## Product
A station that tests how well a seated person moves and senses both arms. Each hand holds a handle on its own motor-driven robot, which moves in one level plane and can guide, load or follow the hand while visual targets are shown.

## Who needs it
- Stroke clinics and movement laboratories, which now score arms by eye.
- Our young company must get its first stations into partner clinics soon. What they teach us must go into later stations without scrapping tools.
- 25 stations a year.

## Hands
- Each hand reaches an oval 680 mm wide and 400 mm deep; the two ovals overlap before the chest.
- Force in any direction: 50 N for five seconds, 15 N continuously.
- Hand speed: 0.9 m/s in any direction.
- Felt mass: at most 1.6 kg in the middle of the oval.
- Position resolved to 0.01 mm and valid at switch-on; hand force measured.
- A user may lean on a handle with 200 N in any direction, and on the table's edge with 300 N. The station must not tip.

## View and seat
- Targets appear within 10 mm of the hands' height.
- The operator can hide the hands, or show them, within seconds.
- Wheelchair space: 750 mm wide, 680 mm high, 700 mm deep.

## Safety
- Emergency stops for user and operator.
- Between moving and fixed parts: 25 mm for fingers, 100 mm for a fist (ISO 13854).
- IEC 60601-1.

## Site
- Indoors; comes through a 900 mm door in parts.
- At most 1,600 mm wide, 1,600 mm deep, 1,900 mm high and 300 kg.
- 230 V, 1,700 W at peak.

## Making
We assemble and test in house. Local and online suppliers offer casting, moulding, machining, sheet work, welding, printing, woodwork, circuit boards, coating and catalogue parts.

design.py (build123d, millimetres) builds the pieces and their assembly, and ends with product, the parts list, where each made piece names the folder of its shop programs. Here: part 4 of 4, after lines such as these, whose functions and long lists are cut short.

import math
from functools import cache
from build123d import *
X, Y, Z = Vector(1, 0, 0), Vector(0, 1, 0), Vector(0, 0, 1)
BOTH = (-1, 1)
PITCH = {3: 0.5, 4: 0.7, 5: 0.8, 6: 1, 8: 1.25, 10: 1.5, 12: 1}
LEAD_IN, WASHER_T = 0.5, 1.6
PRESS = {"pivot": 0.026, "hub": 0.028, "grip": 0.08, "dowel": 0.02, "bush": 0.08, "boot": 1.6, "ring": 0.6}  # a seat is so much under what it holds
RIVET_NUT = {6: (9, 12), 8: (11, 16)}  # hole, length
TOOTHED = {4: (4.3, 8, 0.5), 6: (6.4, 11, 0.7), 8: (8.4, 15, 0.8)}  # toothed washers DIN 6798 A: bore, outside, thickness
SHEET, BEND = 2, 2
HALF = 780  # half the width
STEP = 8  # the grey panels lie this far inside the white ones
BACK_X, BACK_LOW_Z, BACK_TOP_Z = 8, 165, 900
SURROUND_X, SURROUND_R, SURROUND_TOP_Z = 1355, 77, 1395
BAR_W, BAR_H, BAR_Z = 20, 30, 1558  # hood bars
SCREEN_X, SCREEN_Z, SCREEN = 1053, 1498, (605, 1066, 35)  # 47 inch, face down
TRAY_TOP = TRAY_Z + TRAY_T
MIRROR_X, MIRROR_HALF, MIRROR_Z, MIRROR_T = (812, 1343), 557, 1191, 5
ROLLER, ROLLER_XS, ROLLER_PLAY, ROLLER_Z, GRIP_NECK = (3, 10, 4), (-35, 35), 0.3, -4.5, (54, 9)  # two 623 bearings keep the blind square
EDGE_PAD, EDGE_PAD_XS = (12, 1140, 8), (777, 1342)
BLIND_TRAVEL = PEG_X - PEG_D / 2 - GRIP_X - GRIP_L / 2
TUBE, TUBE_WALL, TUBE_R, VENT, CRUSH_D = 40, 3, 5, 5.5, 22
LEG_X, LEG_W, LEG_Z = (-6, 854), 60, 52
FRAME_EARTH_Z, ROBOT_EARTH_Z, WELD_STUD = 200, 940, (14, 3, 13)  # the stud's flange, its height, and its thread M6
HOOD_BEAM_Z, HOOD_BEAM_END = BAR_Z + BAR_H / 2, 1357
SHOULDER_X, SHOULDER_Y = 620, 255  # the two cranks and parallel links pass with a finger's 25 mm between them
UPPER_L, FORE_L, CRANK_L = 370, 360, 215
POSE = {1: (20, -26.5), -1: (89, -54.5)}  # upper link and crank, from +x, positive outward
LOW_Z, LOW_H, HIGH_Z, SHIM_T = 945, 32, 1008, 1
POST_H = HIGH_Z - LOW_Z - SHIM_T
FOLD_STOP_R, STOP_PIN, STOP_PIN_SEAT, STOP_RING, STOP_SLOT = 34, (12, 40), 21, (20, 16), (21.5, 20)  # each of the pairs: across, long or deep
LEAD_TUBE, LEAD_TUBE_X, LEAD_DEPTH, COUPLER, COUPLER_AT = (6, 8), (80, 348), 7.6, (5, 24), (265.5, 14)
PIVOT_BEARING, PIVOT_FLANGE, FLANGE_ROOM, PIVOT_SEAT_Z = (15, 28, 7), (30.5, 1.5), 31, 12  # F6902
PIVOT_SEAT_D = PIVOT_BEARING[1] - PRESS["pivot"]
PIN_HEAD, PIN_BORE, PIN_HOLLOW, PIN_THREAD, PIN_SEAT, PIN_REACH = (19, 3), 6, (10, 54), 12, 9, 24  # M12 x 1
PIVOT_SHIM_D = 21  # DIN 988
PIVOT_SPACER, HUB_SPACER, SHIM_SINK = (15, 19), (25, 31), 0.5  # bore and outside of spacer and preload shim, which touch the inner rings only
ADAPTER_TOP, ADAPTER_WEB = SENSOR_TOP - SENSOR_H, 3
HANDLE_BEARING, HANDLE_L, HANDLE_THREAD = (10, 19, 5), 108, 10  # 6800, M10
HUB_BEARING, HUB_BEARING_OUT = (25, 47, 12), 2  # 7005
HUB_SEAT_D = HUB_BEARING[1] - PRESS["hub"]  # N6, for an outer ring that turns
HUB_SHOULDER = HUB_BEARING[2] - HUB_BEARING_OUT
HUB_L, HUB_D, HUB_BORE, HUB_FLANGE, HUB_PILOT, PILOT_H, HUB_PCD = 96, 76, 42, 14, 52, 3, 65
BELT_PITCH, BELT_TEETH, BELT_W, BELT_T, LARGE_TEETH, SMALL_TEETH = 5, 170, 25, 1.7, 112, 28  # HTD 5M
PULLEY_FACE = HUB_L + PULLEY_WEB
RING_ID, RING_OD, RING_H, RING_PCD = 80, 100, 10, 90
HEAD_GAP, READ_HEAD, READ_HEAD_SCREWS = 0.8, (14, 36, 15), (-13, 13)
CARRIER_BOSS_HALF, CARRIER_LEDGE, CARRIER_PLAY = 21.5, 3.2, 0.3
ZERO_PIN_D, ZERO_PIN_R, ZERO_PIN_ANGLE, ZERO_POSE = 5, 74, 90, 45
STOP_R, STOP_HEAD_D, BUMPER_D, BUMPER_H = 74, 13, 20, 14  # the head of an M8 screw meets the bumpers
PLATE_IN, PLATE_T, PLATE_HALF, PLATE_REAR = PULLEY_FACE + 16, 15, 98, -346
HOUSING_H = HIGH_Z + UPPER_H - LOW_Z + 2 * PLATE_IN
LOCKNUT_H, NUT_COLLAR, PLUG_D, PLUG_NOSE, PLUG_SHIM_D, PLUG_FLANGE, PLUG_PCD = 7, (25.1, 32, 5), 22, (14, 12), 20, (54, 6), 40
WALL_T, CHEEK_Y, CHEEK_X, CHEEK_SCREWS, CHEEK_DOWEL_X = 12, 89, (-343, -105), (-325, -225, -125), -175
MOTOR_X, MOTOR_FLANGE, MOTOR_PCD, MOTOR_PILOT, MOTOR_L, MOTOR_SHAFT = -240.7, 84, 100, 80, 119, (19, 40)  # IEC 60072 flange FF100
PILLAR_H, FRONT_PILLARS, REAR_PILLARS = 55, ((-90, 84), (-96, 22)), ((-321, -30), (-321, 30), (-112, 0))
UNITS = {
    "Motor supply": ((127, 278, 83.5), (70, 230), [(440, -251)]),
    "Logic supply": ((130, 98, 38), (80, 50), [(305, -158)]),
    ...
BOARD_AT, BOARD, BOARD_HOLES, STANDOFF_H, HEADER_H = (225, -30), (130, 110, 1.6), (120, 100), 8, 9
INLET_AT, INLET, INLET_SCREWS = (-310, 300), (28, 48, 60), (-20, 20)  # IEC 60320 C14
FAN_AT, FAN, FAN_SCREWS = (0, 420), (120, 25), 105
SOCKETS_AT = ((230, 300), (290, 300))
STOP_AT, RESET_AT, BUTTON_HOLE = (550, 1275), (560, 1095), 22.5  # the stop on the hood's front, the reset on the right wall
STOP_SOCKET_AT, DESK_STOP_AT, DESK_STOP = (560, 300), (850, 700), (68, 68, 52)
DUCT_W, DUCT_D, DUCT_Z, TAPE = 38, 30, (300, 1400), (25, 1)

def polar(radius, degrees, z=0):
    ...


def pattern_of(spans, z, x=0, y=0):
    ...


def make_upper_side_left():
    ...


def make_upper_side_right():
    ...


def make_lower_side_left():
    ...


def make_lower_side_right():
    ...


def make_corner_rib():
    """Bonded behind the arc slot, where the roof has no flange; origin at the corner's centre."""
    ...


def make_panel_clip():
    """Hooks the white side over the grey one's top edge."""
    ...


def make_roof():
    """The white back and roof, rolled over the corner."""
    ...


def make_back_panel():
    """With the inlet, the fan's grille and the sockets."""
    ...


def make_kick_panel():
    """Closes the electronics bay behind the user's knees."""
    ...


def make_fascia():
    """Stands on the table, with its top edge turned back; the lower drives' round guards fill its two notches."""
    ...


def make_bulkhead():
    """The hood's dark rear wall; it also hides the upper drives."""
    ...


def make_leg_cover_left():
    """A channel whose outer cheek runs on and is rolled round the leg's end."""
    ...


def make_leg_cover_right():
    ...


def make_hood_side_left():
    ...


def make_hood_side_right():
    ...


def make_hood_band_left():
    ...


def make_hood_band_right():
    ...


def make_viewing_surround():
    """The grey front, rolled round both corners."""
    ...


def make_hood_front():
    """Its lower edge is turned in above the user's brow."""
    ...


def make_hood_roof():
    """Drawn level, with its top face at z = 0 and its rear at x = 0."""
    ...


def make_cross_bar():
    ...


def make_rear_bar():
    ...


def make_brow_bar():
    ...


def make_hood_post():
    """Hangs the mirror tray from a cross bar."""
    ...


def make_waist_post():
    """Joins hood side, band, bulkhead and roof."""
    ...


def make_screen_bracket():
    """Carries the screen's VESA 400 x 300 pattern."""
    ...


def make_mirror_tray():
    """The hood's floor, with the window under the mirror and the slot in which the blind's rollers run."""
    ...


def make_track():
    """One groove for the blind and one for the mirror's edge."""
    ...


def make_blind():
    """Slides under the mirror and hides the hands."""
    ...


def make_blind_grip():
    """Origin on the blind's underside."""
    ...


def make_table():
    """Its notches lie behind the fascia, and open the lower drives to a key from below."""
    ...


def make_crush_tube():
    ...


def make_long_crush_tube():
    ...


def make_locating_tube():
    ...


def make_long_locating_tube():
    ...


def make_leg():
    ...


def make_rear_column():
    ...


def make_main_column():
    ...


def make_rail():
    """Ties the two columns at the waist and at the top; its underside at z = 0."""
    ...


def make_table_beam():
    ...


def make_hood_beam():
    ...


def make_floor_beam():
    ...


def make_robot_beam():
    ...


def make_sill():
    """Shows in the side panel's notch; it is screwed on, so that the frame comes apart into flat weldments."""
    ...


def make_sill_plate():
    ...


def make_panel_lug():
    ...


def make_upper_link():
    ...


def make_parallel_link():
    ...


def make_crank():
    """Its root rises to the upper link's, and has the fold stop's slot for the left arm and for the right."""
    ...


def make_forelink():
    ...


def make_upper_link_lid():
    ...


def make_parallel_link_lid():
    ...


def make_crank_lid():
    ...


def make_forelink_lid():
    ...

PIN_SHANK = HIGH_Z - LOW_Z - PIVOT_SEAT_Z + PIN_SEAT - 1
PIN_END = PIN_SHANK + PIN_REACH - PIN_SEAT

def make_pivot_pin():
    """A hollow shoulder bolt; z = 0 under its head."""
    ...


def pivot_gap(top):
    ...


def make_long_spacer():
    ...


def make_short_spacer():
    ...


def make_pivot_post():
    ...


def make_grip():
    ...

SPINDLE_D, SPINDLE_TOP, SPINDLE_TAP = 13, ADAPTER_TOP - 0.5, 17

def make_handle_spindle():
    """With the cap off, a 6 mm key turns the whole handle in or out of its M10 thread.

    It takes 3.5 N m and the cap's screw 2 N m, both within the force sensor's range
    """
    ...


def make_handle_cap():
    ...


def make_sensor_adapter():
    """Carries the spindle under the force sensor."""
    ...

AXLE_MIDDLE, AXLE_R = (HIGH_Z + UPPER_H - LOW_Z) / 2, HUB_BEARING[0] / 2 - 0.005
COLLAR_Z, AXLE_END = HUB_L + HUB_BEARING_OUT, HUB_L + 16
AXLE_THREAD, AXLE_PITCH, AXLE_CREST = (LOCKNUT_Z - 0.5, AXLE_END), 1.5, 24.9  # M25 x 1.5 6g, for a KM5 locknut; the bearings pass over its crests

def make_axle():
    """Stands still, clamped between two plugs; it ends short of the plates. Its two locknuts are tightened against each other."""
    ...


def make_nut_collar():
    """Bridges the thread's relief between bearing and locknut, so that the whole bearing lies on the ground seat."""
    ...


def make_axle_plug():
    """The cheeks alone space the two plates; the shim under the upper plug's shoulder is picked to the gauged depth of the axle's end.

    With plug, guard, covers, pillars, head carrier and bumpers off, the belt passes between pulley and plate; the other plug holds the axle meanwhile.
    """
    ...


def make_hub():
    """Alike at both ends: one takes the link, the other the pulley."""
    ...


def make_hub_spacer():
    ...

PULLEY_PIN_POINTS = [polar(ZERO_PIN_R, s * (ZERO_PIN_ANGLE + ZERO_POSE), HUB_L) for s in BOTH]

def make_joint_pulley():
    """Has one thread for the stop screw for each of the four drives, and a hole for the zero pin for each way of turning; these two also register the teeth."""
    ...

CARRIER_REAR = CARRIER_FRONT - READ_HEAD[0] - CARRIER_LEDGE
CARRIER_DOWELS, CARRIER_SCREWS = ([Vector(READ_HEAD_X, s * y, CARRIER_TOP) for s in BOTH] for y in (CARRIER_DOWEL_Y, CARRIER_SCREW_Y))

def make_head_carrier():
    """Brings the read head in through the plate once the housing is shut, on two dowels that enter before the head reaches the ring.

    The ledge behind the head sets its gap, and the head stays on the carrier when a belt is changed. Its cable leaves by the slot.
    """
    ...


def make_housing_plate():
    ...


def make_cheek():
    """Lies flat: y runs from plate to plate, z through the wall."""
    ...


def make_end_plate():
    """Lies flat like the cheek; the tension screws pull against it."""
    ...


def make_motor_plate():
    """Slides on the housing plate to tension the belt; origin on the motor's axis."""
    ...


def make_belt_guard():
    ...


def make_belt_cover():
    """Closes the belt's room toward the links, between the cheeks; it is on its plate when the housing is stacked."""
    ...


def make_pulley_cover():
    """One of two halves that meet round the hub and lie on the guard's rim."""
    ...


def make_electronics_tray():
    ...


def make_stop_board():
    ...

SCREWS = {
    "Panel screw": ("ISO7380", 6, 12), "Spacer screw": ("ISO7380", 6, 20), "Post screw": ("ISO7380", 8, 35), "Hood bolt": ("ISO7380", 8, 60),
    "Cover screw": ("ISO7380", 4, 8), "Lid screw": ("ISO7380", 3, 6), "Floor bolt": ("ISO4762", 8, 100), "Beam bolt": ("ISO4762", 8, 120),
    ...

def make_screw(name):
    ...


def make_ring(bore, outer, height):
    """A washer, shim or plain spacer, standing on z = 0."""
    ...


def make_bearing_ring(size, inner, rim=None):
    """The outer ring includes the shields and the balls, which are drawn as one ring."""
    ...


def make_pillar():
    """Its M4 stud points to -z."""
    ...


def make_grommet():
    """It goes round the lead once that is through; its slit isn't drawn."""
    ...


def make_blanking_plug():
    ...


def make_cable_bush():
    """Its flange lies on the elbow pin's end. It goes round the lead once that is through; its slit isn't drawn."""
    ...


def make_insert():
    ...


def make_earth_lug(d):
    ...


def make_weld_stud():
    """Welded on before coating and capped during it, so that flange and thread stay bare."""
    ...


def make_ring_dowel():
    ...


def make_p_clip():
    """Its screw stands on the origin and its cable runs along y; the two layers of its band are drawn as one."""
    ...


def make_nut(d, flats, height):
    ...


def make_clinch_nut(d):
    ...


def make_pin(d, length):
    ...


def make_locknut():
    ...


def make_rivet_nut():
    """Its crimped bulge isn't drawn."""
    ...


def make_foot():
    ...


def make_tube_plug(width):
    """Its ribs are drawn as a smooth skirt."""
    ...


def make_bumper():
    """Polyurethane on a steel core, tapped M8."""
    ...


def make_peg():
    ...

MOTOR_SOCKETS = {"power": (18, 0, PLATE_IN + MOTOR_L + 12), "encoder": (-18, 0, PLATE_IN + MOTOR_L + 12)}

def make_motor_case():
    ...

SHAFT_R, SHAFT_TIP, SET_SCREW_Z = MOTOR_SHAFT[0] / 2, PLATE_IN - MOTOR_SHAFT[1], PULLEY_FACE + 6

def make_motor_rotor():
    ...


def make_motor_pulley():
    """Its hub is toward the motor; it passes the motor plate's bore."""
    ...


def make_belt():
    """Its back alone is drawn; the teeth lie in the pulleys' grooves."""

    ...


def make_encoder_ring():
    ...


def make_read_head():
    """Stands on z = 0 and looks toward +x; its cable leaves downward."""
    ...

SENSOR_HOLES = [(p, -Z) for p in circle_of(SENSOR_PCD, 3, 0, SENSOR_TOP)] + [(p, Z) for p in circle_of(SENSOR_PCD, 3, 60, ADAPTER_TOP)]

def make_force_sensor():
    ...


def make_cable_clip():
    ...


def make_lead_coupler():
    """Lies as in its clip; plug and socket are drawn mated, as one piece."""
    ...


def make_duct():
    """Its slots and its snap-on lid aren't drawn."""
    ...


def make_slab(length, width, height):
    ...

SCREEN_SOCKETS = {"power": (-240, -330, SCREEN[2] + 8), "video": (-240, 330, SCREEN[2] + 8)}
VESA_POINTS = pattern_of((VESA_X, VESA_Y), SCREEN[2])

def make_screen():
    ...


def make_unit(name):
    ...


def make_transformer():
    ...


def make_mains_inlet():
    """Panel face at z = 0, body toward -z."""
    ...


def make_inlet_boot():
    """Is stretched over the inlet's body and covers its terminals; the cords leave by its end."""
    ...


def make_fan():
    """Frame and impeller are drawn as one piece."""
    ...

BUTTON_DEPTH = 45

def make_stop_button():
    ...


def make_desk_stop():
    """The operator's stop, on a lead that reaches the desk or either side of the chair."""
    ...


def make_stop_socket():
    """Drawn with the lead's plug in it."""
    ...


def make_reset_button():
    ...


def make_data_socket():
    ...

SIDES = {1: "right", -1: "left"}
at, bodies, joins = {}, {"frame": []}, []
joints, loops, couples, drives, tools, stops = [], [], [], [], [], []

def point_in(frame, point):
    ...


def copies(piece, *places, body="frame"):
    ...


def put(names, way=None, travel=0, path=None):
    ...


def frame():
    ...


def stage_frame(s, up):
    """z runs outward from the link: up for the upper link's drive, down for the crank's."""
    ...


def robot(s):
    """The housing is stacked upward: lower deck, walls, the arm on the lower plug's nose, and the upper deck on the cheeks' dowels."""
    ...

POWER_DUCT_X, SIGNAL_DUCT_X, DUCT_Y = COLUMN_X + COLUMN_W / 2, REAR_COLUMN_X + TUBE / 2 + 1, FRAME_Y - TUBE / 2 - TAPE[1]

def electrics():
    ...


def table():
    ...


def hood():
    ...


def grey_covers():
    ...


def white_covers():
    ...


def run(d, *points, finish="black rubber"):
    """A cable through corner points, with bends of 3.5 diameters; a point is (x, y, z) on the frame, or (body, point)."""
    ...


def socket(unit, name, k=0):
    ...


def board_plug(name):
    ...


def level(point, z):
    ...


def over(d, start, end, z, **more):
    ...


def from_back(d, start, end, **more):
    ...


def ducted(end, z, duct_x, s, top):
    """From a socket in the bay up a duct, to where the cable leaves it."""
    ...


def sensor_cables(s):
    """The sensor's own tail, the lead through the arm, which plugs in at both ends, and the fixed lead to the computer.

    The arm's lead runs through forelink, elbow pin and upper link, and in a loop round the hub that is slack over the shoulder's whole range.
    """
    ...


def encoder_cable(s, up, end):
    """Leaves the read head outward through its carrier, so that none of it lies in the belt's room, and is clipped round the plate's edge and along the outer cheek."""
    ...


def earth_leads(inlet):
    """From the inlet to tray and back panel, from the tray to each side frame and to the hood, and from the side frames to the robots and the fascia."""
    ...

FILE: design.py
def harness():
    inlet = Vector(BACK_X + INLET[2], *INLET_AT)
    network, video = (Vector(BACK_X + BUTTON_DEPTH, *p) for p in SOCKETS_AT)
    screen = {k: Vector(SCREEN_X, 0, SCREEN_Z) + Vector(p) for k, p in SCREEN_SOCKETS.items()}
    above, fan = HOOD_BEAM_Z + 20, Vector(BACK_X + SHEET + FAN[1], FAN_AT[0] - 50, FAN_AT[1] - 45)
    cables = [
        from_back(7, inlet + Z * 3.5, socket("Transformer", "mains")),
        *earth_leads(inlet),
        over(7, socket("Transformer", "motors"), socket("Motor supply", "mains"), 285),
        over(7, socket("Transformer", "logic"), socket("Logic supply", "mains"), 285),
        run(7, *ducted(socket("Transformer", "screen"), 325, POWER_DUCT_X + 10, -1, 1450), (POWER_DUCT_X + 10, -330, above), level(screen["power"], above), screen["power"]),
        run(7, video, video + X * 60, (POWER_DUCT_X + 10, DUCT_Y - 90, 330), (POWER_DUCT_X + 10, DUCT_Y - 12, 330), (POWER_DUCT_X + 10, DUCT_Y - 12, 1450),
            (POWER_DUCT_X + 10, 330, above), level(screen["video"], above), screen["video"]),
        from_back(5, network, socket("Real-time computer", "network"), finish="blue rubber"),
        over(4, socket("Logic supply", "board"), board_plug("J1"), 215, finish="red rubber"),
        over(5, socket("Logic supply", "computer"), socket("Real-time computer", "supply"), 365, finish="red rubber"),
        *[from_back(1.6, fan + Y * y, socket("Logic supply", "fan") + Y * y, finish=finish) for y, finish in ((-2, "red rubber"), (2, "black rubber"))],
        over(5, socket("Real-time computer", "watchdog"), board_plug("J4"), 270),
        over(8, board_plug("J9"), socket("Safety relay", "board"), 300, finish="yellow rubber"),
    ]
    (x, z), lane = RESET_AT, SIGNAL_DUCT_X - 9
    cables.append(run(4, *ducted(board_plug("J3"), 336, lane, 1, z), (lane, 370, z), (x, 370, z + 60), (x, 590, z), (x, HALF - BUTTON_DEPTH, z), finish="yellow rubber"))
    (y, z), lane, drop = STOP_AT, SIGNAL_DUCT_X - 13, 1200
    cables.append(run(4, *ducted(board_plug("J2"), 332, lane, 1, 1440), (150, 400, above), (drop - 80, 400, above), (drop, 400, BAR_Z - 5), (drop, y, BAR_Z - 5), (drop, y, z),
                      (SURROUND_X - BUTTON_DEPTH, y, z), finish="yellow rubber"))
    (y, z), box, droop = STOP_SOCKET_AT, Vector(*DESK_STOP_AT, 12) - X * (DESK_STOP[0] / 2 + 16), BACK_X - 55
    cables += [from_back(4, Vector(BACK_X + BUTTON_DEPTH, y, z), board_plug("J10"), finish="yellow rubber"),
               run(5, (BACK_X - 26, y, z), (droop, y, z), (droop, y, 3), (droop, box.Y, 3), box - X * 30, box, finish="yellow rubber")]  # its 5 m are drawn short
    for k, (s, up) in enumerate(((-1, 1), (-1, -1), (1, -1), (1, 1))):
        drive = lambda name, k=k: socket("Servo drive", name, k)
        stage = stage_frame(s, up)
        motor = {name: point_in(stage, Vector(p) + X * MOTOR_X) for name, p in MOTOR_SOCKETS.items()}
        cables += [over(6, socket("Motor supply", k), drive("supply"), 285 + 8 * k, finish="red rubber"),
                   over(4, board_plug(f"J{5 + k}"), drive("torque off"), 275, finish="yellow rubber"),
                   over(4, socket("Servo drive", "bus out", k + 1) if k < 3 else socket("Real-time computer", "bus"), drive("bus in"), 280, finish="blue rubber")]
        if up > 0:
            cables += [run(8, *ducted(drive("motor"), 400, POWER_DUCT_X - 5, s, 1370), level(motor["power"], 1370), motor["power"], finish="orange rubber"),
                       run(6, *ducted(drive("encoder"), 420, SIGNAL_DUCT_X + 7, s, 1360), (SIGNAL_DUCT_X + 7, s * SHOULDER_Y, 1360), level(motor["encoder"], 1360),
                           motor["encoder"], finish="purple rubber")]
        else:
            cables += [over(8, drive("motor"), motor["power"], 560, finish="orange rubber"), over(6, drive("encoder"), motor["encoder"], 560, finish="purple rubber")]
        cables.append(encoder_cable(s, up, drive("joint")))
    return cables + [cable for s in SIDES for cable in sensor_cables(s)]


# ---------------------------------------------------------------- the show


def reach(seconds, **hands):
    """Moves each hand to (ahead, outward) of its shoulder."""
    move = {}
    for s, side in SIDES.items():
        ahead, outward = hands[side]
        r, bearing_angle = math.hypot(ahead, outward), math.degrees(math.atan2(outward, ahead))
        lead, lag = (math.degrees(math.acos((r * r + a * a - b * b) / (2 * r * a))) for a, b in ((UPPER_L, FORE_L), (FORE_L, UPPER_L)))
        move |= {f"{side} shoulder": round(bearing_angle + lead - POSE[s][0], 1), f"{side} crank": round(bearing_angle - lag - POSE[s][1], 1)}
    return {"move": move, "seconds": seconds}


def placed(name, piece):
    return [place * piece for place in at[name]]


def made(material, finish, *names, **more):
    return {name: {"folder": name.lower().replace(" ", "_"), "material": material, "finish": finish, **more} for name in names}


def bought(name, material, finish, grams, *threads):
    return {"bought": name, "material": material, "finish": finish, "grams": grams, **({"threads": list(threads)} if threads else {})}


def bought_screw(name):
    standard, d, length = SCREWS[name]
    return {"bought": f"{standard} M{d}x{length}", **({"finish": "stainless steel"} if standard == "ISO7380" and d == 6 else {})}


def thread(male, d, start, way, length, pitch=None):
    return {"male": male, "d": d, "pitch": pitch or PITCH[d], "from": Vector(start), "to": Vector(start) + way * length}


def closer(*features, **more):
    return {"general": "ISO 2768-mK", "features": list(features), **more}


def fit(point, d, size, position=None):
    return {"at": point, "d": d, "size": size, **({"position": position} if position else {})}


def level_face(point):
    return {"at": point, "place": 0.05}


def bearing_bore(x, top):
    """The bore, and the two floors that the bearings' flanges lie on."""
    floors = (PIVOT_SEAT_Z + PIVOT_FLANGE[1], top - PIVOT_FLANGE[1])
    return [fit([x, 0, LOW_H - 10], PIVOT_SEAT_D, "H6", 0.05), *[level_face([x + PIVOT_FLANGE[0] / 2 - 0.3, 0, z]) for z in floors]]


def spacer_length(radius, gap):
    return closer(level_face([radius, 0, gap - SHIM_T]), datums=[[radius, 0, 0]])


def wall_height(x):
    return closer(level_face([x, HOUSING_H / 2, 0]), datums=[[x, -HOUSING_H / 2, 0]])


if __name__ == "__main__":
    order = [*frame(), *electrics(), *robot(-1), *robot(1), *table(), *hood(), *grey_covers(), *white_covers(),
             put(copies("Desk emergency stop", Pos(*DESK_STOP_AT, 0)), Z, 100)]

    assembly = Compound(children=[
        *placed("Upper side left", make_upper_side_left()),  # Upper side left
        *placed("Upper side right", make_upper_side_right()),  # Upper side right
        *placed("Lower side left", make_lower_side_left()),  # Lower side left
        *placed("Lower side right", make_lower_side_right()),  # Lower side right
        *placed("Corner rib", make_corner_rib()),  # Corner rib
        *placed("Panel clip", make_panel_clip()),  # Panel clip
        *placed("Roof", make_roof()),  # Roof
        *placed("Back panel", make_back_panel()),  # Back panel
        *placed("Kick panel", make_kick_panel()),  # Kick panel
        *placed("Fascia", make_fascia()),  # Fascia
        *placed("Bulkhead", make_bulkhead()),  # Bulkhead
        *placed("Leg cover left", make_leg_cover_left()),  # Leg cover left
        *placed("Leg cover right", make_leg_cover_right()),  # Leg cover right
        *placed("Hood side left", make_hood_side_left()),  # Hood side left
        *placed("Hood side right", make_hood_side_right()),  # Hood side right
        *placed("Hood band left", make_hood_band_left()),  # Hood band left
        *placed("Hood band right", make_hood_band_right()),  # Hood band right
        *placed("Viewing surround", make_viewing_surround()),  # Viewing surround
        *placed("Hood front", make_hood_front()),  # Hood front
        *placed("Hood roof", make_hood_roof()),  # Hood roof
        *placed("Cross bar", make_cross_bar()),  # Cross bar
        *placed("Rear bar", make_rear_bar()),  # Rear bar
        *placed("Brow bar", make_brow_bar()),  # Brow bar
        *placed("Hood post", make_hood_post()),  # Hood post
        *placed("Waist post", make_waist_post()),  # Waist post
        *placed("Screen bracket", make_screen_bracket()),  # Screen bracket
        *placed("Mirror tray", make_mirror_tray()),  # Mirror tray
        *placed("Track", make_track()),  # Track
        *placed("Blind", make_blind()),  # Blind
        *placed("Blind grip", make_blind_grip()),  # Blind grip
        *placed("Table", make_table()),  # Table
        *placed("Leg", make_leg()),  # Leg
        *placed("Rear column", make_rear_column()),  # Rear column
        *placed("Main column", make_main_column()),  # Main column
        *placed("Rail", make_rail()),  # Rail
        *placed("Table beam", make_table_beam()),  # Table beam
        *placed("Hood beam", make_hood_beam()),  # Hood beam
        *placed("Floor beam", make_floor_beam()),  # Floor beam
        *placed("Robot beam", make_robot_beam()),  # Robot beam
        *placed("Crush tube", make_crush_tube()),  # Crush tube
        *placed("Long crush tube", make_long_crush_tube()),  # Long crush tube
        *placed("Locating tube", make_locating_tube()),  # Locating tube
        *placed("Long locating tube", make_long_locating_tube()),  # Long locating tube
        *placed("Sill", make_sill()),  # Sill
        *placed("Sill plate", make_sill_plate()),  # Sill plate
        *placed("Panel lug", make_panel_lug()),  # Panel lug
        *placed("Upper link", make_upper_link()),  # Upper link
        *placed("Parallel link", make_parallel_link()),  # Parallel link
        *placed("Crank", make_crank()),  # Crank
        *placed("Forelink", make_forelink()),  # Forelink
        *placed("Upper link lid", make_upper_link_lid()),  # Upper link lid
        *placed("Parallel link lid", make_parallel_link_lid()),  # Parallel link lid
        *placed("Crank lid", make_crank_lid()),  # Crank lid
        *placed("Forelink lid", make_forelink_lid()),  # Forelink lid
        *placed("Pivot pin", make_pivot_pin()),  # Pivot pin
        *placed("Long spacer", make_long_spacer()),  # Long spacer
        *placed("Short spacer", make_short_spacer()),  # Short spacer
        *placed("Pivot post", make_pivot_post()),  # Pivot post
        *placed("Grip", make_grip()),  # Grip
        *placed("Handle spindle", make_handle_spindle()),  # Handle spindle
        *placed("Handle cap", make_handle_cap()),  # Handle cap
        *placed("Sensor adapter", make_sensor_adapter()),  # Sensor adapter
        *placed("Axle", make_axle()),  # Axle
        *placed("Nut collar", make_nut_collar()),  # Nut collar
        *placed("Axle plug", make_axle_plug()),  # Axle plug
        *placed("Hub", make_hub()),  # Hub
        *placed("Hub spacer", make_hub_spacer()),  # Hub spacer
        *placed("Joint pulley", make_joint_pulley()),  # Joint pulley
        *placed("Housing plate", make_housing_plate()),  # Housing plate
        *placed("Head carrier", make_head_carrier()),  # Head carrier
        *placed("Cheek", make_cheek()),  # Cheek
        *placed("End plate", make_end_plate()),  # End plate
        *placed("Motor plate", make_motor_plate()),  # Motor plate
        *placed("Belt guard", make_belt_guard()),  # Belt guard
        *placed("Belt cover", make_belt_cover()),  # Belt cover
        *placed("Pulley cover", make_pulley_cover()),  # Pulley cover
        *placed("Electronics tray", make_electronics_tray()),  # Electronics tray
        *placed("Stop board", make_stop_board()),  # Stop board
        *placed("Motor rotor", make_motor_rotor()),  # Motor rotor
        *placed("Motor pulley", make_motor_pulley()),  # Motor pulley
        *placed("Belt", make_belt()),  # Belt
        *placed("Encoder ring", make_encoder_ring()),  # Encoder ring
        *placed("Read head", make_read_head()),  # Read head
        *placed("Force sensor", make_force_sensor()),  # Force sensor
        *placed("Locknut", make_locknut()),  # Locknut
        *placed("Rivet nut", make_rivet_nut()),  # Rivet nut
        *placed("Panel rivet nut", make_ring(6, *RIVET_NUT[6])),  # Panel rivet nut
        *placed("Cable clip", make_cable_clip()),  # Cable clip
        *placed("P-clip", make_p_clip()),  # P-clip
        *placed("Lead coupler", make_lead_coupler()),  # Lead coupler
        *placed("Lead tube", make_ring(*LEAD_TUBE, LEAD_TUBE_X[1] - LEAD_TUBE_X[0])),  # Lead tube
        *placed("Screen", make_screen()),  # Screen
        *placed("Transformer", make_transformer()),  # Transformer
        *placed("Mains inlet", make_mains_inlet()),  # Mains inlet
        *placed("Inlet boot", make_inlet_boot()),  # Inlet boot
        *placed("Fan", make_fan()),  # Fan
        *placed("Reset button", make_reset_button()),  # Reset button
        *placed("Data socket", make_data_socket()),  # Data socket
        *placed("Motor", make_motor_case()),  # Motor
        *placed("Emergency stop button", make_stop_button()),  # Emergency stop button
        *placed("Desk emergency stop", make_desk_stop()),  # Desk emergency stop
        *placed("Stop socket", make_stop_socket()),  # Stop socket
        *placed("Levelling foot", make_foot()),  # Levelling foot
        *placed("Blind stop", make_peg()),  # Blind stop
        *placed("Cable duct", make_duct()),  # Cable duct
        *placed("Tube plug", make_tube_plug(TUBE)),  # Tube plug
        *placed("Leg plug", make_tube_plug(LEG_W)),  # Leg plug
        *placed("Joint bumper", make_bumper()),  # Joint bumper
        *placed("Stop ring", make_ring(STOP_PIN[0] - PRESS["ring"], *STOP_RING)),  # Stop ring
        *placed("Half-silvered mirror", make_slab(MIRROR_X[1] - MIRROR_X[0], 2 * MIRROR_HALF, MIRROR_T)),  # Half-silvered mirror
        *placed("Mirror pad", make_slab(8, 1080, MIRROR_Z - TRAY_TOP)),  # Mirror pad
        *placed("Edge pad", make_slab(*EDGE_PAD)),  # Edge pad
        *placed("Safety relay", make_unit("Safety relay")),  # Safety relay
        *placed("Motor supply", make_unit("Motor supply")),  # Motor supply
        *placed("Logic supply", make_unit("Logic supply")),  # Logic supply
        *placed("Servo drive", make_unit("Servo drive")),  # Servo drive
        *placed("Real-time computer", make_unit("Real-time computer")),  # Real-time computer
        *placed("Hub bearing inner ring", make_bearing_ring(HUB_BEARING, True)),  # Hub bearing inner ring
        *placed("Hub bearing outer ring", make_bearing_ring(HUB_BEARING, False)),  # Hub bearing outer ring
        *placed("Pivot bearing inner ring", make_bearing_ring(PIVOT_BEARING, True)),  # Pivot bearing inner ring
        *placed("Pivot bearing outer ring", make_bearing_ring(PIVOT_BEARING, False, PIVOT_FLANGE)),  # Pivot bearing outer ring

        *placed("Handle bearing inner ring", make_bearing_ring(HANDLE_BEARING, True)),  # Handle bearing inner ring
        *placed("Handle bearing outer ring", make_bearing_ring(HANDLE_BEARING, False)),  # Handle bearing outer ring
        *placed("Roller inner ring", make_bearing_ring(ROLLER, True)),  # Roller inner ring
        *placed("Roller outer ring", make_bearing_ring(ROLLER, False)),  # Roller outer ring
        *placed("Grip insert", make_insert()),  # Grip insert
        *placed("Pivot shim", make_ring(PIVOT_BEARING[0], PIVOT_SHIM_D, SHIM_T)),  # Pivot shim
        *placed("Pivot preload shim", make_ring(*PIVOT_SPACER, SHIM_T)),  # Pivot preload shim
        *placed("Hub preload shim", make_ring(*HUB_SPACER, SHIM_T)),  # Hub preload shim
        *placed("Plug shim", make_ring(PLUG_NOSE[0], PLUG_SHIM_D, SHIM_T)),  # Plug shim
        *placed("Washer M3", make_ring(3.2, 7, 0.5)),  # Washer M3
        *placed("Washer M4", make_ring(4.3, 9, 0.8)),  # Washer M4
        *placed("Washer M6", make_ring(6.4, 12, WASHER_T)),  # Washer M6
        *placed("Washer M8", make_ring(8.4, 16, WASHER_T)),  # Washer M8
        *placed("Toothed washer M4", make_ring(*TOOTHED[4])),  # Toothed washer M4
        *placed("Toothed washer M6", make_ring(*TOOTHED[6])),  # Toothed washer M6
        *placed("Toothed washer M8", make_ring(*TOOTHED[8])),  # Toothed washer M8
        *placed("Cover pillar", make_pillar()),  # Cover pillar
        *placed("Cable bush", make_cable_bush()),  # Cable bush
        *placed("Blanking plug", make_blanking_plug()),  # Blanking plug
        *placed("Grommet", make_grommet()),  # Grommet
        *placed("Foam tape", make_slab(*TAPE, DUCT_Z[1] - DUCT_Z[0])),  # Foam tape
        *placed("Earth lug", make_earth_lug(4)),  # Earth lug
        *placed("Frame lug", make_earth_lug(6)),  # Frame lug
        *placed("Weld stud", make_weld_stud()),  # Weld stud
        *placed("Panel spacer", make_ring(6.4, 14, STEP)),  # Panel spacer
        *placed("Ring nut", make_ring(22, 29, 6)),  # Ring nut
        *placed("Standoff", make_ring(3, 4.2, STANDOFF_H)),  # Standoff
        *placed("Frame nut", make_nut(8, 13, 9.2)),  # Frame nut
        *placed("Foot nut", make_nut(8, 13, 6.8)),  # Foot nut
        *placed("Earth nut", make_nut(4, 7, 3.2)),  # Earth nut
        *placed("Stud nut", make_nut(6, 10, 5.2)),  # Stud nut
        *placed("Fan nut", make_nut(4, 7, 5)),  # Fan nut
        *placed("Clinch nut M6", make_clinch_nut(6)),  # Clinch nut M6
        *placed("Clinch nut M3", make_clinch_nut(3)),  # Clinch nut M3
        *placed("Clinch stud", make_pin(4, 12)),  # Clinch stud
        *placed("Hub dowel", make_pin(4, 12)),  # Hub dowel
        *placed("Housing dowel", make_pin(5, 20)),  # Housing dowel
        *placed("Stop pin", make_pin(*STOP_PIN)),  # Stop pin
        *placed("Ring dowel", make_ring_dowel()),  # Ring dowel
        *placed("Panel screw", make_screw("Panel screw")),  # Panel screw
        *placed("Spacer screw", make_screw("Spacer screw")),  # Spacer screw
        *placed("Post screw", make_screw("Post screw")),  # Post screw
        *placed("Hood bolt", make_screw("Hood bolt")),  # Hood bolt
        *placed("Cover screw", make_screw("Cover screw")),  # Cover screw
        *placed("Lid screw", make_screw("Lid screw")),  # Lid screw
        *placed("Floor bolt", make_screw("Floor bolt")),  # Floor bolt
        *placed("Beam bolt", make_screw("Beam bolt")),  # Beam bolt
        *placed("Robot bolt", make_screw("Robot bolt")),  # Robot bolt
        *placed("Axle screw", make_screw("Axle screw")),  # Axle screw
        *placed("Housing screw", make_screw("Housing screw")),  # Housing screw
        *placed("Clamp screw", make_screw("Clamp screw")),  # Clamp screw
        *placed("Bracket screw", make_screw("Bracket screw")),  # Bracket screw
        *placed("Link screw", make_screw("Link screw")),  # Link screw
        *placed("Pulley screw", make_screw("Pulley screw")),  # Pulley screw
        *placed("Tension screw", make_screw("Tension screw")),  # Tension screw
        *placed("Table screw", make_screw("Table screw")),  # Table screw
        *placed("Sensor screw", make_screw("Sensor screw")),  # Sensor screw
        *placed("Encoder screw", make_screw("Encoder screw")),  # Encoder screw
        *placed("Cap screw", make_screw("Cap screw")),  # Cap screw
        *placed("Track screw", make_screw("Track screw")),  # Track screw
        *placed("Tray screw, thread lock", make_screw("Tray screw, thread lock")),  # Tray screw, thread lock
        *placed("Set screw", make_screw("Set screw")),  # Set screw
        *placed("Grip screw", make_screw("Grip screw")),  # Grip screw
        *placed("Stop screw", make_screw("Stop screw")),  # Stop screw
        *placed("Bumper screw", make_screw("Bumper screw")),  # Bumper screw
        *placed("Read head screw", make_screw("Read head screw")),  # Read head screw
        *placed("Fan screw", make_screw("Fan screw")),  # Fan screw
        *placed("Transformer screw", make_screw("Transformer screw")),  # Transformer screw
        *placed("Carrier screw", make_screw("Carrier screw")),  # Carrier screw
    ])

    WHITE, LIGHT_GREY, BLACK, ANODISED = "#f7f7f7 paint", "#cfd1d3 paint", "#262626 paint", "#303030 anodised"
    SHEET_ALLOY, BAR_ALLOY, STEEL = "aluminium 5052-H32", "aluminium 6061-T6", "mild steel S235"
    MOTOR = "brushless torque motor 48 V, 2.1 N m rated, 6.3 N m peak, 1500 rpm, 9 A rated, 27 A peak, with encoder"
    HUB_BEARING_NAME = "angular contact ball bearing 7005, universally matched, non-contact seals, 25x47x12"
    PIVOT_BEARING_NAME = "flanged ball bearing F6902, shielded, C3 clearance, 15x28x7"
    BARREL = thread(True, 22, (0, 0, 0), -Z, 14, 1.5)
    unit_threads = lambda name: [thread(False, 4, p, Z, 8) for p in pattern_of(UNITS[name][1], 0)]

    product = {
        "name": "Kinarm End-Point Lab, upper limb rehabilitation assessment robot",
        "yearly": 25,
        "pieces": {
            **made(SHEET_ALLOY, WHITE, "Upper side left", "Upper side right", "Roof", "Hood side left", "Hood side right", "Hood front", "Hood roof", "Panel clip"),
            **made(SHEET_ALLOY, LIGHT_GREY, "Lower side left", "Lower side right", "Back panel", "Kick panel", "Fascia", "Leg cover left", "Leg cover right",
                   "Hood band left", "Hood band right", "Viewing surround"),
            **made(SHEET_ALLOY, BLACK, "Corner rib", "Bulkhead", "Mirror tray"),
            **made(SHEET_ALLOY, ANODISED, "Blind", "Belt guard", "Belt cover", "Pulley cover", "Upper link lid", "Parallel link lid", "Crank lid", "Forelink lid"),
            **made(STEEL, BLACK, "Leg", "Rear column", "Main column", "Rail", "Table beam", "Hood beam", "Floor beam", "Robot beam", "Sill", "Panel lug",
                   "Sill plate", "Crush tube", "Long crush tube", "Locating tube", "Long locating tube"),
            **made("steel DC01", "zinc steel", "Electronics tray"),
            **made(BAR_ALLOY, ANODISED, "Cross bar", "Rear bar", "Brow bar", "Hood post", "Waist post", "Screen bracket", "Crank", "Forelink", "Pivot post", "Handle cap",
                   "Joint pulley"),
            **made(BAR_ALLOY, ANODISED, "Upper link", threads=[thread(False, PIN_THREAD, (UPPER_L, 0, PIN_SEAT), Z, PIN_REACH - PIN_SEAT)]),
            **made(BAR_ALLOY, ANODISED, "Parallel link", threads=[thread(False, PIN_THREAD, (x, 0, PIN_SEAT), Z, PIN_REACH + 2 - PIN_SEAT) for x in (0, UPPER_L)]),
            **made("aluminium 7075-T6", ANODISED, "Sensor adapter", threads=[thread(False, HANDLE_THREAD, (0, 0, -2), Z, ADAPTER_TOP + 2)]),
            **made(BAR_ALLOY, "aluminium", "Hub", "Housing plate", "Head carrier", "Cheek", "End plate", "Motor plate", "Long spacer", "Short spacer", "Hub spacer"),
            **made("alloy steel 42CrMo4", "blackened steel", "Axle plug", "Nut collar"),
            **made("alloy steel 42CrMo4", "blackened steel", "Axle",
                   threads=[thread(True, HUB_BEARING[0], Z * s * (AXLE_MIDDLE + AXLE_END), -s * Z, AXLE_END - AXLE_THREAD[0], AXLE_PITCH) for s in BOTH]),
            **made("alloy steel 42CrMo4", "blackened steel", "Pivot pin", threads=[thread(True, PIN_THREAD, (0, 0, PIN_END), -Z, PIN_END - PIN_SHANK - 2)]),
            **made("alloy steel 42CrMo4", "blackened steel", "Handle spindle", threads=[thread(True, HANDLE_THREAD, (0, 0, SPINDLE_TOP), -Z, SPINDLE_TOP)]),
            **made("acetal (POM)", "#303030 plastic", "Grip", "Track"),
            **made("PA12", "#303030 plastic", "Blind grip"),
            **made("phenolic laminate", "#dcdcde plastic", "Table"),
            **made("FR4", "green plastic", "Stop board"),
            **{name: bought_screw(name) for name in SCREWS},
            "Washer M3": {"bought": "ISO7089 M3"},
            "Washer M4": {"bought": "ISO7089 M4"},
            "Washer M6": {"bought": "ISO7089 M6"},
            "Washer M8": {"bought": "ISO7089 M8"},
            "Frame nut": {"bought": "ISO7040 M8"},
            "Foot nut": {"bought": "ISO4032 M8", "finish": "blackened steel"},
            "Earth nut": {"bought": "ISO4032 M4"},
            "Stud nut": {"bought": "ISO4032 M6"},
            "Fan nut": {"bought": "ISO10511 M4"},
            "Clinch nut M6": {"bought": "CLINCH M6"},
            "Clinch nut M3": {"bought": "CLINCH M3"},
            "Clinch stud": {"bought": "STUD M4x12"},
            "Standoff": {"bought": f"STANDOFF M3x{STANDOFF_H}"},
            "Hub dowel": {"bought": "ISO2338 4x12"},
            "Housing dowel": {"bought": "ISO2338 5x20"},
            "Stop pin": {"bought": "ISO2338 12x40"},
            "Ring dowel": bought("hollow dowel sleeve 12x9x10, ground", "steel", "steel", 3.8),
            "Pivot bearing inner ring": bought(PIVOT_BEARING_NAME, "bearing steel 100Cr6", "steel", 5),
            "Pivot bearing outer ring": bought(PIVOT_BEARING_NAME, "bearing steel 100Cr6", "steel", 12),
            "Handle bearing inner ring": {"bought": "BEARING 6800"},
            "Handle bearing outer ring": {"bought": "BEARING 6800"},
            "Roller inner ring": {"bought": "BEARING 623"},
            "Roller outer ring": {"bought": "BEARING 623"},
            "Grip insert": {"bought": "INSERT M3x6"},
            "Hub bearing inner ring": bought(HUB_BEARING_NAME, "bearing steel 100Cr6", "steel", 28),
            "Hub bearing outer ring": bought(HUB_BEARING_NAME, "bearing steel 100Cr6", "steel", 50),
            "Locknut": bought("bearing locknut KM5, M25x1.5", "steel", "steel", 28, thread(False, 25, (0, 0, 0), Z, LOCKNUT_H, AXLE_PITCH)),
            "Pivot shim": bought("shim ring DIN 988 15x21x1", "steel", "blackened steel", 1.3),
            "Pivot preload shim": bought("ground shim ring 15x19x1, picked from 0.80 to 1.20 in steps of 0.01", "steel", "steel", 0.8),
            "Hub preload shim": bought("ground shim ring 25x31x1, picked from 0.80 to 1.20 in steps of 0.01", "steel", "steel", 2.1),
            "Plug shim": bought("ground shim ring 14x20x1, picked from 0.50 to 1.50 in steps of 0.05", "steel", "steel", 1.3),
            **{f"Toothed washer M{d}": bought(f"toothed lock washer DIN 6798 A M{d}", "stainless steel", "stainless steel", grams) for d, grams in ((4, 0.1), (6, 0.3), (8, 0.7))},
            "Weld stud": bought("earthing weld stud M6 with contact flange", "steel", "steel", 6.5, thread(True, 6, (0, 0, WELD_STUD[1] + WELD_STUD[2]), -Z, WELD_STUD[2])),
            "Earth lug": bought("ring terminal M4 for protective earth", "copper", "tin", 1),
            "Frame lug": bought("ring terminal M6 for protective earth", "copper", "tin", 1.5),
            "Cover pillar": bought(f"hexagon pillar M4x{PILLAR_H}, male-female", "aluminium", "aluminium", 6, thread(True, 4, (0, 0, 0), -Z, 8),
                                   thread(False, 4, (0, 0, PILLAR_H), -Z, 10)),
            "Grommet": bought("slit cable grommet 3x20 for 1 mm sheet", "rubber", "black rubber", 1.6),
            "Cable bush": bought("slit flanged nylon bush 4x6x10", "PA6", "white plastic", 0.3),
            "Blanking plug": bought("snap-in blanking plug 20 for 1 mm sheet", "LDPE", "black plastic", 0.7),
            "Lead tube": bought("polyamide tube 8x6", "PA6", "white plastic", 6.5),
            "Lead coupler": bought("miniature circular plug and socket 5 mm, keyed", "aluminium", "nickel", 2),
            "Foam tape": bought("double-sided acrylic foam tape 25x1", "foam", "grey foam", 8),
            "Panel spacer": bought("round spacer 6.4x14x8", "aluminium", "aluminium", 3),
            "Rivet nut": bought("blind rivet nut M8, flat head", "steel", "blackened steel", 7, thread(False, 8, (0, 0, 4), Z, 12)),
            "Panel rivet nut": bought("blind rivet nut M6, knurled, small countersunk head", "steel", "zinc steel", 3.5, thread(False, 6, (0, 0, 3.5), Z, 8.5)),
            "Levelling foot": bought("levelling foot 35 mm, stem M8x60 of grade 8.8, 3 kN", "steel", BLACK, 55, thread(True, 8, (0, 0, 75), -Z, 52)),
            "Tube plug": bought("ribbed tube plug 40x40", "LDPE", "#262626 plastic", 6),
            "Leg plug": bought("ribbed tube plug 60x40", "LDPE", "#262626 plastic", 8),
            "Joint bumper": bought("polyurethane bumper 20x14, steel core tapped M8", "TPU", "#c87820 rubber", 14, thread(False, 8, (0, 0, 0), Z, BUMPER_H)),
            "Stop ring": bought("polyurethane ring for a 12 mm pin, 20 across and 16 long, 90 Shore A", "rubber", "black rubber", 4),
            "Blind stop": bought("rubber buffer 12x18 with M4 insert", "rubber", "black rubber", 4, thread(False, 4, (0, 0, 0), Z, 11)),
            "Motor": bought(MOTOR, "aluminium", BLACK, 1750),
            "Motor rotor": bought(MOTOR, "steel", "steel", 650),
            "Motor pulley": bought("timing pulley HTD 28-5M-25 with flanges, bore 19 with keyway", "aluminium", "aluminium", 95, thread(False, 4, (0, SHAFT_R, SET_SCREW_Z), Y, 6.5)),
            "Belt": bought(f"toothed belt HTD {BELT_TEETH * BELT_PITCH}-5M-{BELT_W}, 5 mm pitch, aramid cord", "rubber", "black rubber", 75),
            "Encoder ring": bought("absolute optical encoder ring 100 mm", "stainless steel", "stainless steel", 150),
            "Read head": bought("absolute optical encoder read head 5 V 0.25 A, 26 bit, BiSS-C", "aluminium", "#1f5fa8 paint", 15,
                                *[thread(False, 3, (0, y, 0), Z, 7) for y in READ_HEAD_SCREWS]),
            # The handle's 58 N give 4.2 N m at the sensor, and 5.7 N m with the hand low; 200 N from the side at the grip's very end give 24 N m.
            "Force sensor": bought("six-axis force sensor 45 mm, 5 V, reads 290 N across, 580 N along and 10 N m, overload 5100 N and 110 N m", "aluminium", "stainless steel", 92,
                                   *[thread(False, 3, p, way, 6.5) for p, way in SENSOR_HOLES]),
            "Cable clip": bought("self-adhesive cable clip 20x20", "PA6", "white plastic", 2),
            "P-clip": bought("nylon P-clip for a 4 mm cable, 10 wide, hole 4.3", "PA6", "black plastic", 0.6),
            "Cable duct": bought("wiring duct 38x30", "PVC", "grey plastic", 220),
            "Screen": bought("47 inch LCD screen 230 V 90 W, 120 Hz, VESA 400x300", "PC-ABS V0", "black plastic", 12000, *[thread(False, 6, p, -Z, 13) for p in VESA_POINTS]),
            "Half-silvered mirror": bought("half-silvered toughened safety glass 531x1114x5, ground edges, with splinter film", "glass", "clear", 7400),
            "Mirror pad": bought("double-sided foam tape 8x7", "foam", "black foam", 6),
            "Edge pad": bought("self-adhesive foam rubber strip 12x8", "foam", "black foam", 16),
            "Transformer": bought("medical isolation transformer 230 V 2000 VA, potted toroid with thermal fuse and inrush limiter", "steel", "black plastic", 15000,
                                  thread(False, 8, (0, 0, 0), Z, 22)),
            "Motor supply": bought("enclosed power supply 230 V to 48 V 32 A 1500 W, with fan and shunt regulator", "aluminium", "aluminium", 3000, *unit_threads("Motor supply")),
            "Safety relay": bought("safety relay 24 V 2 W, two channels, force-guided contacts, cross-short detection, monitored reset", "PA6 V0", "yellow plastic", 210,
                                   *unit_threads("Safety relay")),
            "Logic supply": bought("enclosed power supply 230 V to 24 V 6.5 A 150 W", "aluminium", "aluminium", 500, *unit_threads("Logic supply")),
            "Servo drive": bought("servo drive 48 V, 15 A rated, 30 A peak, EtherCAT, two encoder inputs, safe torque off and safely limited speed", "aluminium", "#2a4d7a paint", 450,
                                  *unit_threads("Servo drive")),
            "Real-time computer": bought("real-time computer 24 V 60 W with 32 analogue inputs", "aluminium", "dark grey paint", 4000, *unit_threads("Real-time computer")),
            "Mains inlet": bought("IEC C14 medical inlet 230 V 10 A with filter, two fuses and switch", "PA6 V0", "black plastic", 110),
            "Inlet boot": bought("insulating boot for the inlet's terminals", "rubber", "black rubber", 12),
            "Fan": bought("fan 120x25, 24 V 2 W", "PBT-GF30 V0", "black plastic", 150),
            "Emergency stop button": bought("emergency stop button 22 mm, two break contacts, 24 V 3 A", "PA6", "red plastic", 55, BARREL),
            "Desk emergency stop": bought("emergency stop box, two break contacts, 24 V 3 A, on 5 m of lead with M12 plug", "PC", "yellow plastic", 190),
            "Stop socket": bought("panel socket M12, four poles, for a 22 mm hole", "PA6", "black plastic", 35, BARREL),
            "Reset button": bought("push button 22 mm, one make contact, 24 V 3 A", "PA6", "blue plastic", 35, BARREL),
            "Data socket": bought("panel feed-through socket 22 mm, network or video", "PA6", "black plastic", 25, BARREL),
            "Ring nut": bought("ring nut M22x1.5", "PA6", "black plastic", 3, thread(False, 22, (0, 0, 0), Z, 6, 1.5)),
        },
        "bodies": bodies,
        "joins": joins,
        "joints": joints,
        "loops": loops,
        "couples": couples,
        "stops": stops,
        # The controller holds each axis to 5 rad/s, far under the motors' own speed, and each handle to 58 N for five seconds.
        # Each drive also watches its own two encoders, and takes its torque off above 5.5 rad/s whatever the controller asks.
        "drives": drives,
        "tools": tools,
        # 230 V, 2 A in use and 7.4 A at peak: inlet with fuses and switch -> isolation transformer -> motor supply, logic supply and screen, by sheathed cords.
        # Earth (green): inlet -> a stud on the tray and one on the back panel; tray -> a welded stud on each side frame, and the hood's rear bar; side frames -> robots and fascia.
        #     Each lug lies on a toothed washer on bare metal. Each bar, post and panel has a toothed washer under one screw, whose thread is kept free of the coat.
        # 48 V, 32 A: motor supply, whose shunt takes what a hand drives back -> four servo drives (red). At peak torque and speed each motor takes 120 W for its
        #     work and 225 W for its winding, 29 A from the rail for all four. Drives 1 to 4 run left shoulder, left crank, right crank and right shoulder,
        #     each by a motor cable of 2.5 mm2 (orange, 27 A peak), and read its motor encoder (purple) and its joint's absolute read head (grey) at 5 V,
        #     whose zero is set with the zero pin. No brakes.
        # 24 V, 6.5 A: logic supply -> stop board J1 with the safety relay (0.5 A), real-time computer (2.5 A) and fan (0.1 A).
        # Stop circuit (yellow): each of the safety relay's two channels (J9) runs through the hood's stop (J2), the desk stop (J10) and a watchdog relay of its own,
        #     which stays in only while the computer's pulses (J4) restart its 10 ms timer, and which the computer reads back.
        #     The reset (J3) acts when it is let go. J5 to J8 take the relay's two outputs to the drives' torque-off inputs.
        # Signals: both force sensors -> the computer's analogue inputs, with 5 V from it; EtherCAT (blue) from the computer through the drives; network and video end at the back panel.
        "cables": harness(),
        # Pivot pins, locknuts and all screws on links, hubs and pulleys go in with medium thread lock, which isn't listed
        "order": order,
        "show": [
            {"move": {**reach(0, left=(450, -30), right=(450, -30))["move"], "blind": BLIND_TRAVEL}, "seconds": 1.3},
            reach(0.9, left=(660, -30), right=(270, -30)),
            reach(1.0, left=(470, 330), right=(470, 330)),
            reach(0.9, left=(270, -30), right=(660, -30)),
            reach(0.9, left=(520, -130), right=(520, -130)),
            {"move": {f"{side} {axis}": 0 for side in SIDES.values() for axis in ("shoulder", "crank")} | {"blind": 0}, "seconds": 1.3},
        ],
        "carries": [{"on": ["Grip-1"], "newtons": 200}, {"on": ["Grip-2"], "newtons": 200}, {"on": ["Table-1"], "newtons": 300}],
        # The parallelogram's opposite links are matched in length; a bearing's seat strays by half its press at most.
        # Shoulders and spacers stray by 0.15 together, which their shims take up; cheeks and end plate are of one height.
        "tolerances": {
            "Hub": closer(*[fit([0, 0, z], HUB_SEAT_D, "H6") for z in (PILOT_H, HUB_L - PILOT_H)],
                          *[level_face([HUB_BORE / 2 + 1, 0, z]) for z in (HUB_SHOULDER, HUB_L - HUB_SHOULDER)]),
            "Upper link": closer(fit([UPPER_L, 0, PIN_SEAT / 2], PIVOT_BEARING[0], "H7", 0.05)),
            "Parallel link": closer(*[fit([x, 0, PIN_SEAT / 2], PIVOT_BEARING[0], "H7", 0.05) for x in (0, UPPER_L)]),
            "Crank": closer(*bearing_bore(CRANK_L, POST_H)),
            "Forelink": closer(*bearing_bore(0, POST_H), *bearing_bore(CRANK_L, LOW_H)),
            "Hub spacer": spacer_length(14, HUB_L - 2 * HUB_SHOULDER),
            "Long spacer": spacer_length(8.7, pivot_gap(POST_H)),
            "Short spacer": spacer_length(8.7, pivot_gap(LOW_H)),
            "Axle": closer(*[fit([0, 0, s * (AXLE_MIDDLE + HUB_L / 2)], 2 * AXLE_R, [-0.006, 0.003]) for s in BOTH]),  # 25 g5
            "Joint pulley": closer(fit([0, 0, PULLEY_FACE], HUB_PILOT, "H7"), fit([0, 0, PULLEY_FACE + PILOT_H / 2], RING_ID - 0.04, "js6", 0.03),
                                   *[fit(level(p, PULLEY_FACE - 5), ZERO_PIN_D, "H7", 0.02) for p in PULLEY_PIN_POINTS]),
            "Housing plate": closer(fit(level(CARRIER_DOWELS[0], PLATE_IN + 5), 5, "H7", 0.02),
                                    *[fit(polar(ZERO_PIN_R, s * ZERO_PIN_ANGLE, PLATE_IN + 5), ZERO_PIN_D, "H7", 0.05) for s in BOTH]),
            "Head carrier": closer(*[fit(p - Z * 5, 5 - PRESS["dowel"], "H6", 0.02) for p in CARRIER_DOWELS],
                                   level_face([CARRIER_REAR + CARRIER_LEDGE, READ_HEAD_SCREWS[1], PLATE_IN - 1])),
            "Cheek": wall_height(CHEEK_DOWEL_X + 20),
            "End plate": wall_height(0),
        },
        "spec": {
            "size": [1403, 1573, 1703],  # the desk stop stands within it
            "grams": 268000,
            "volts": 230,
            "watts": 1700,  # with all four drives at their peak
        },
    }
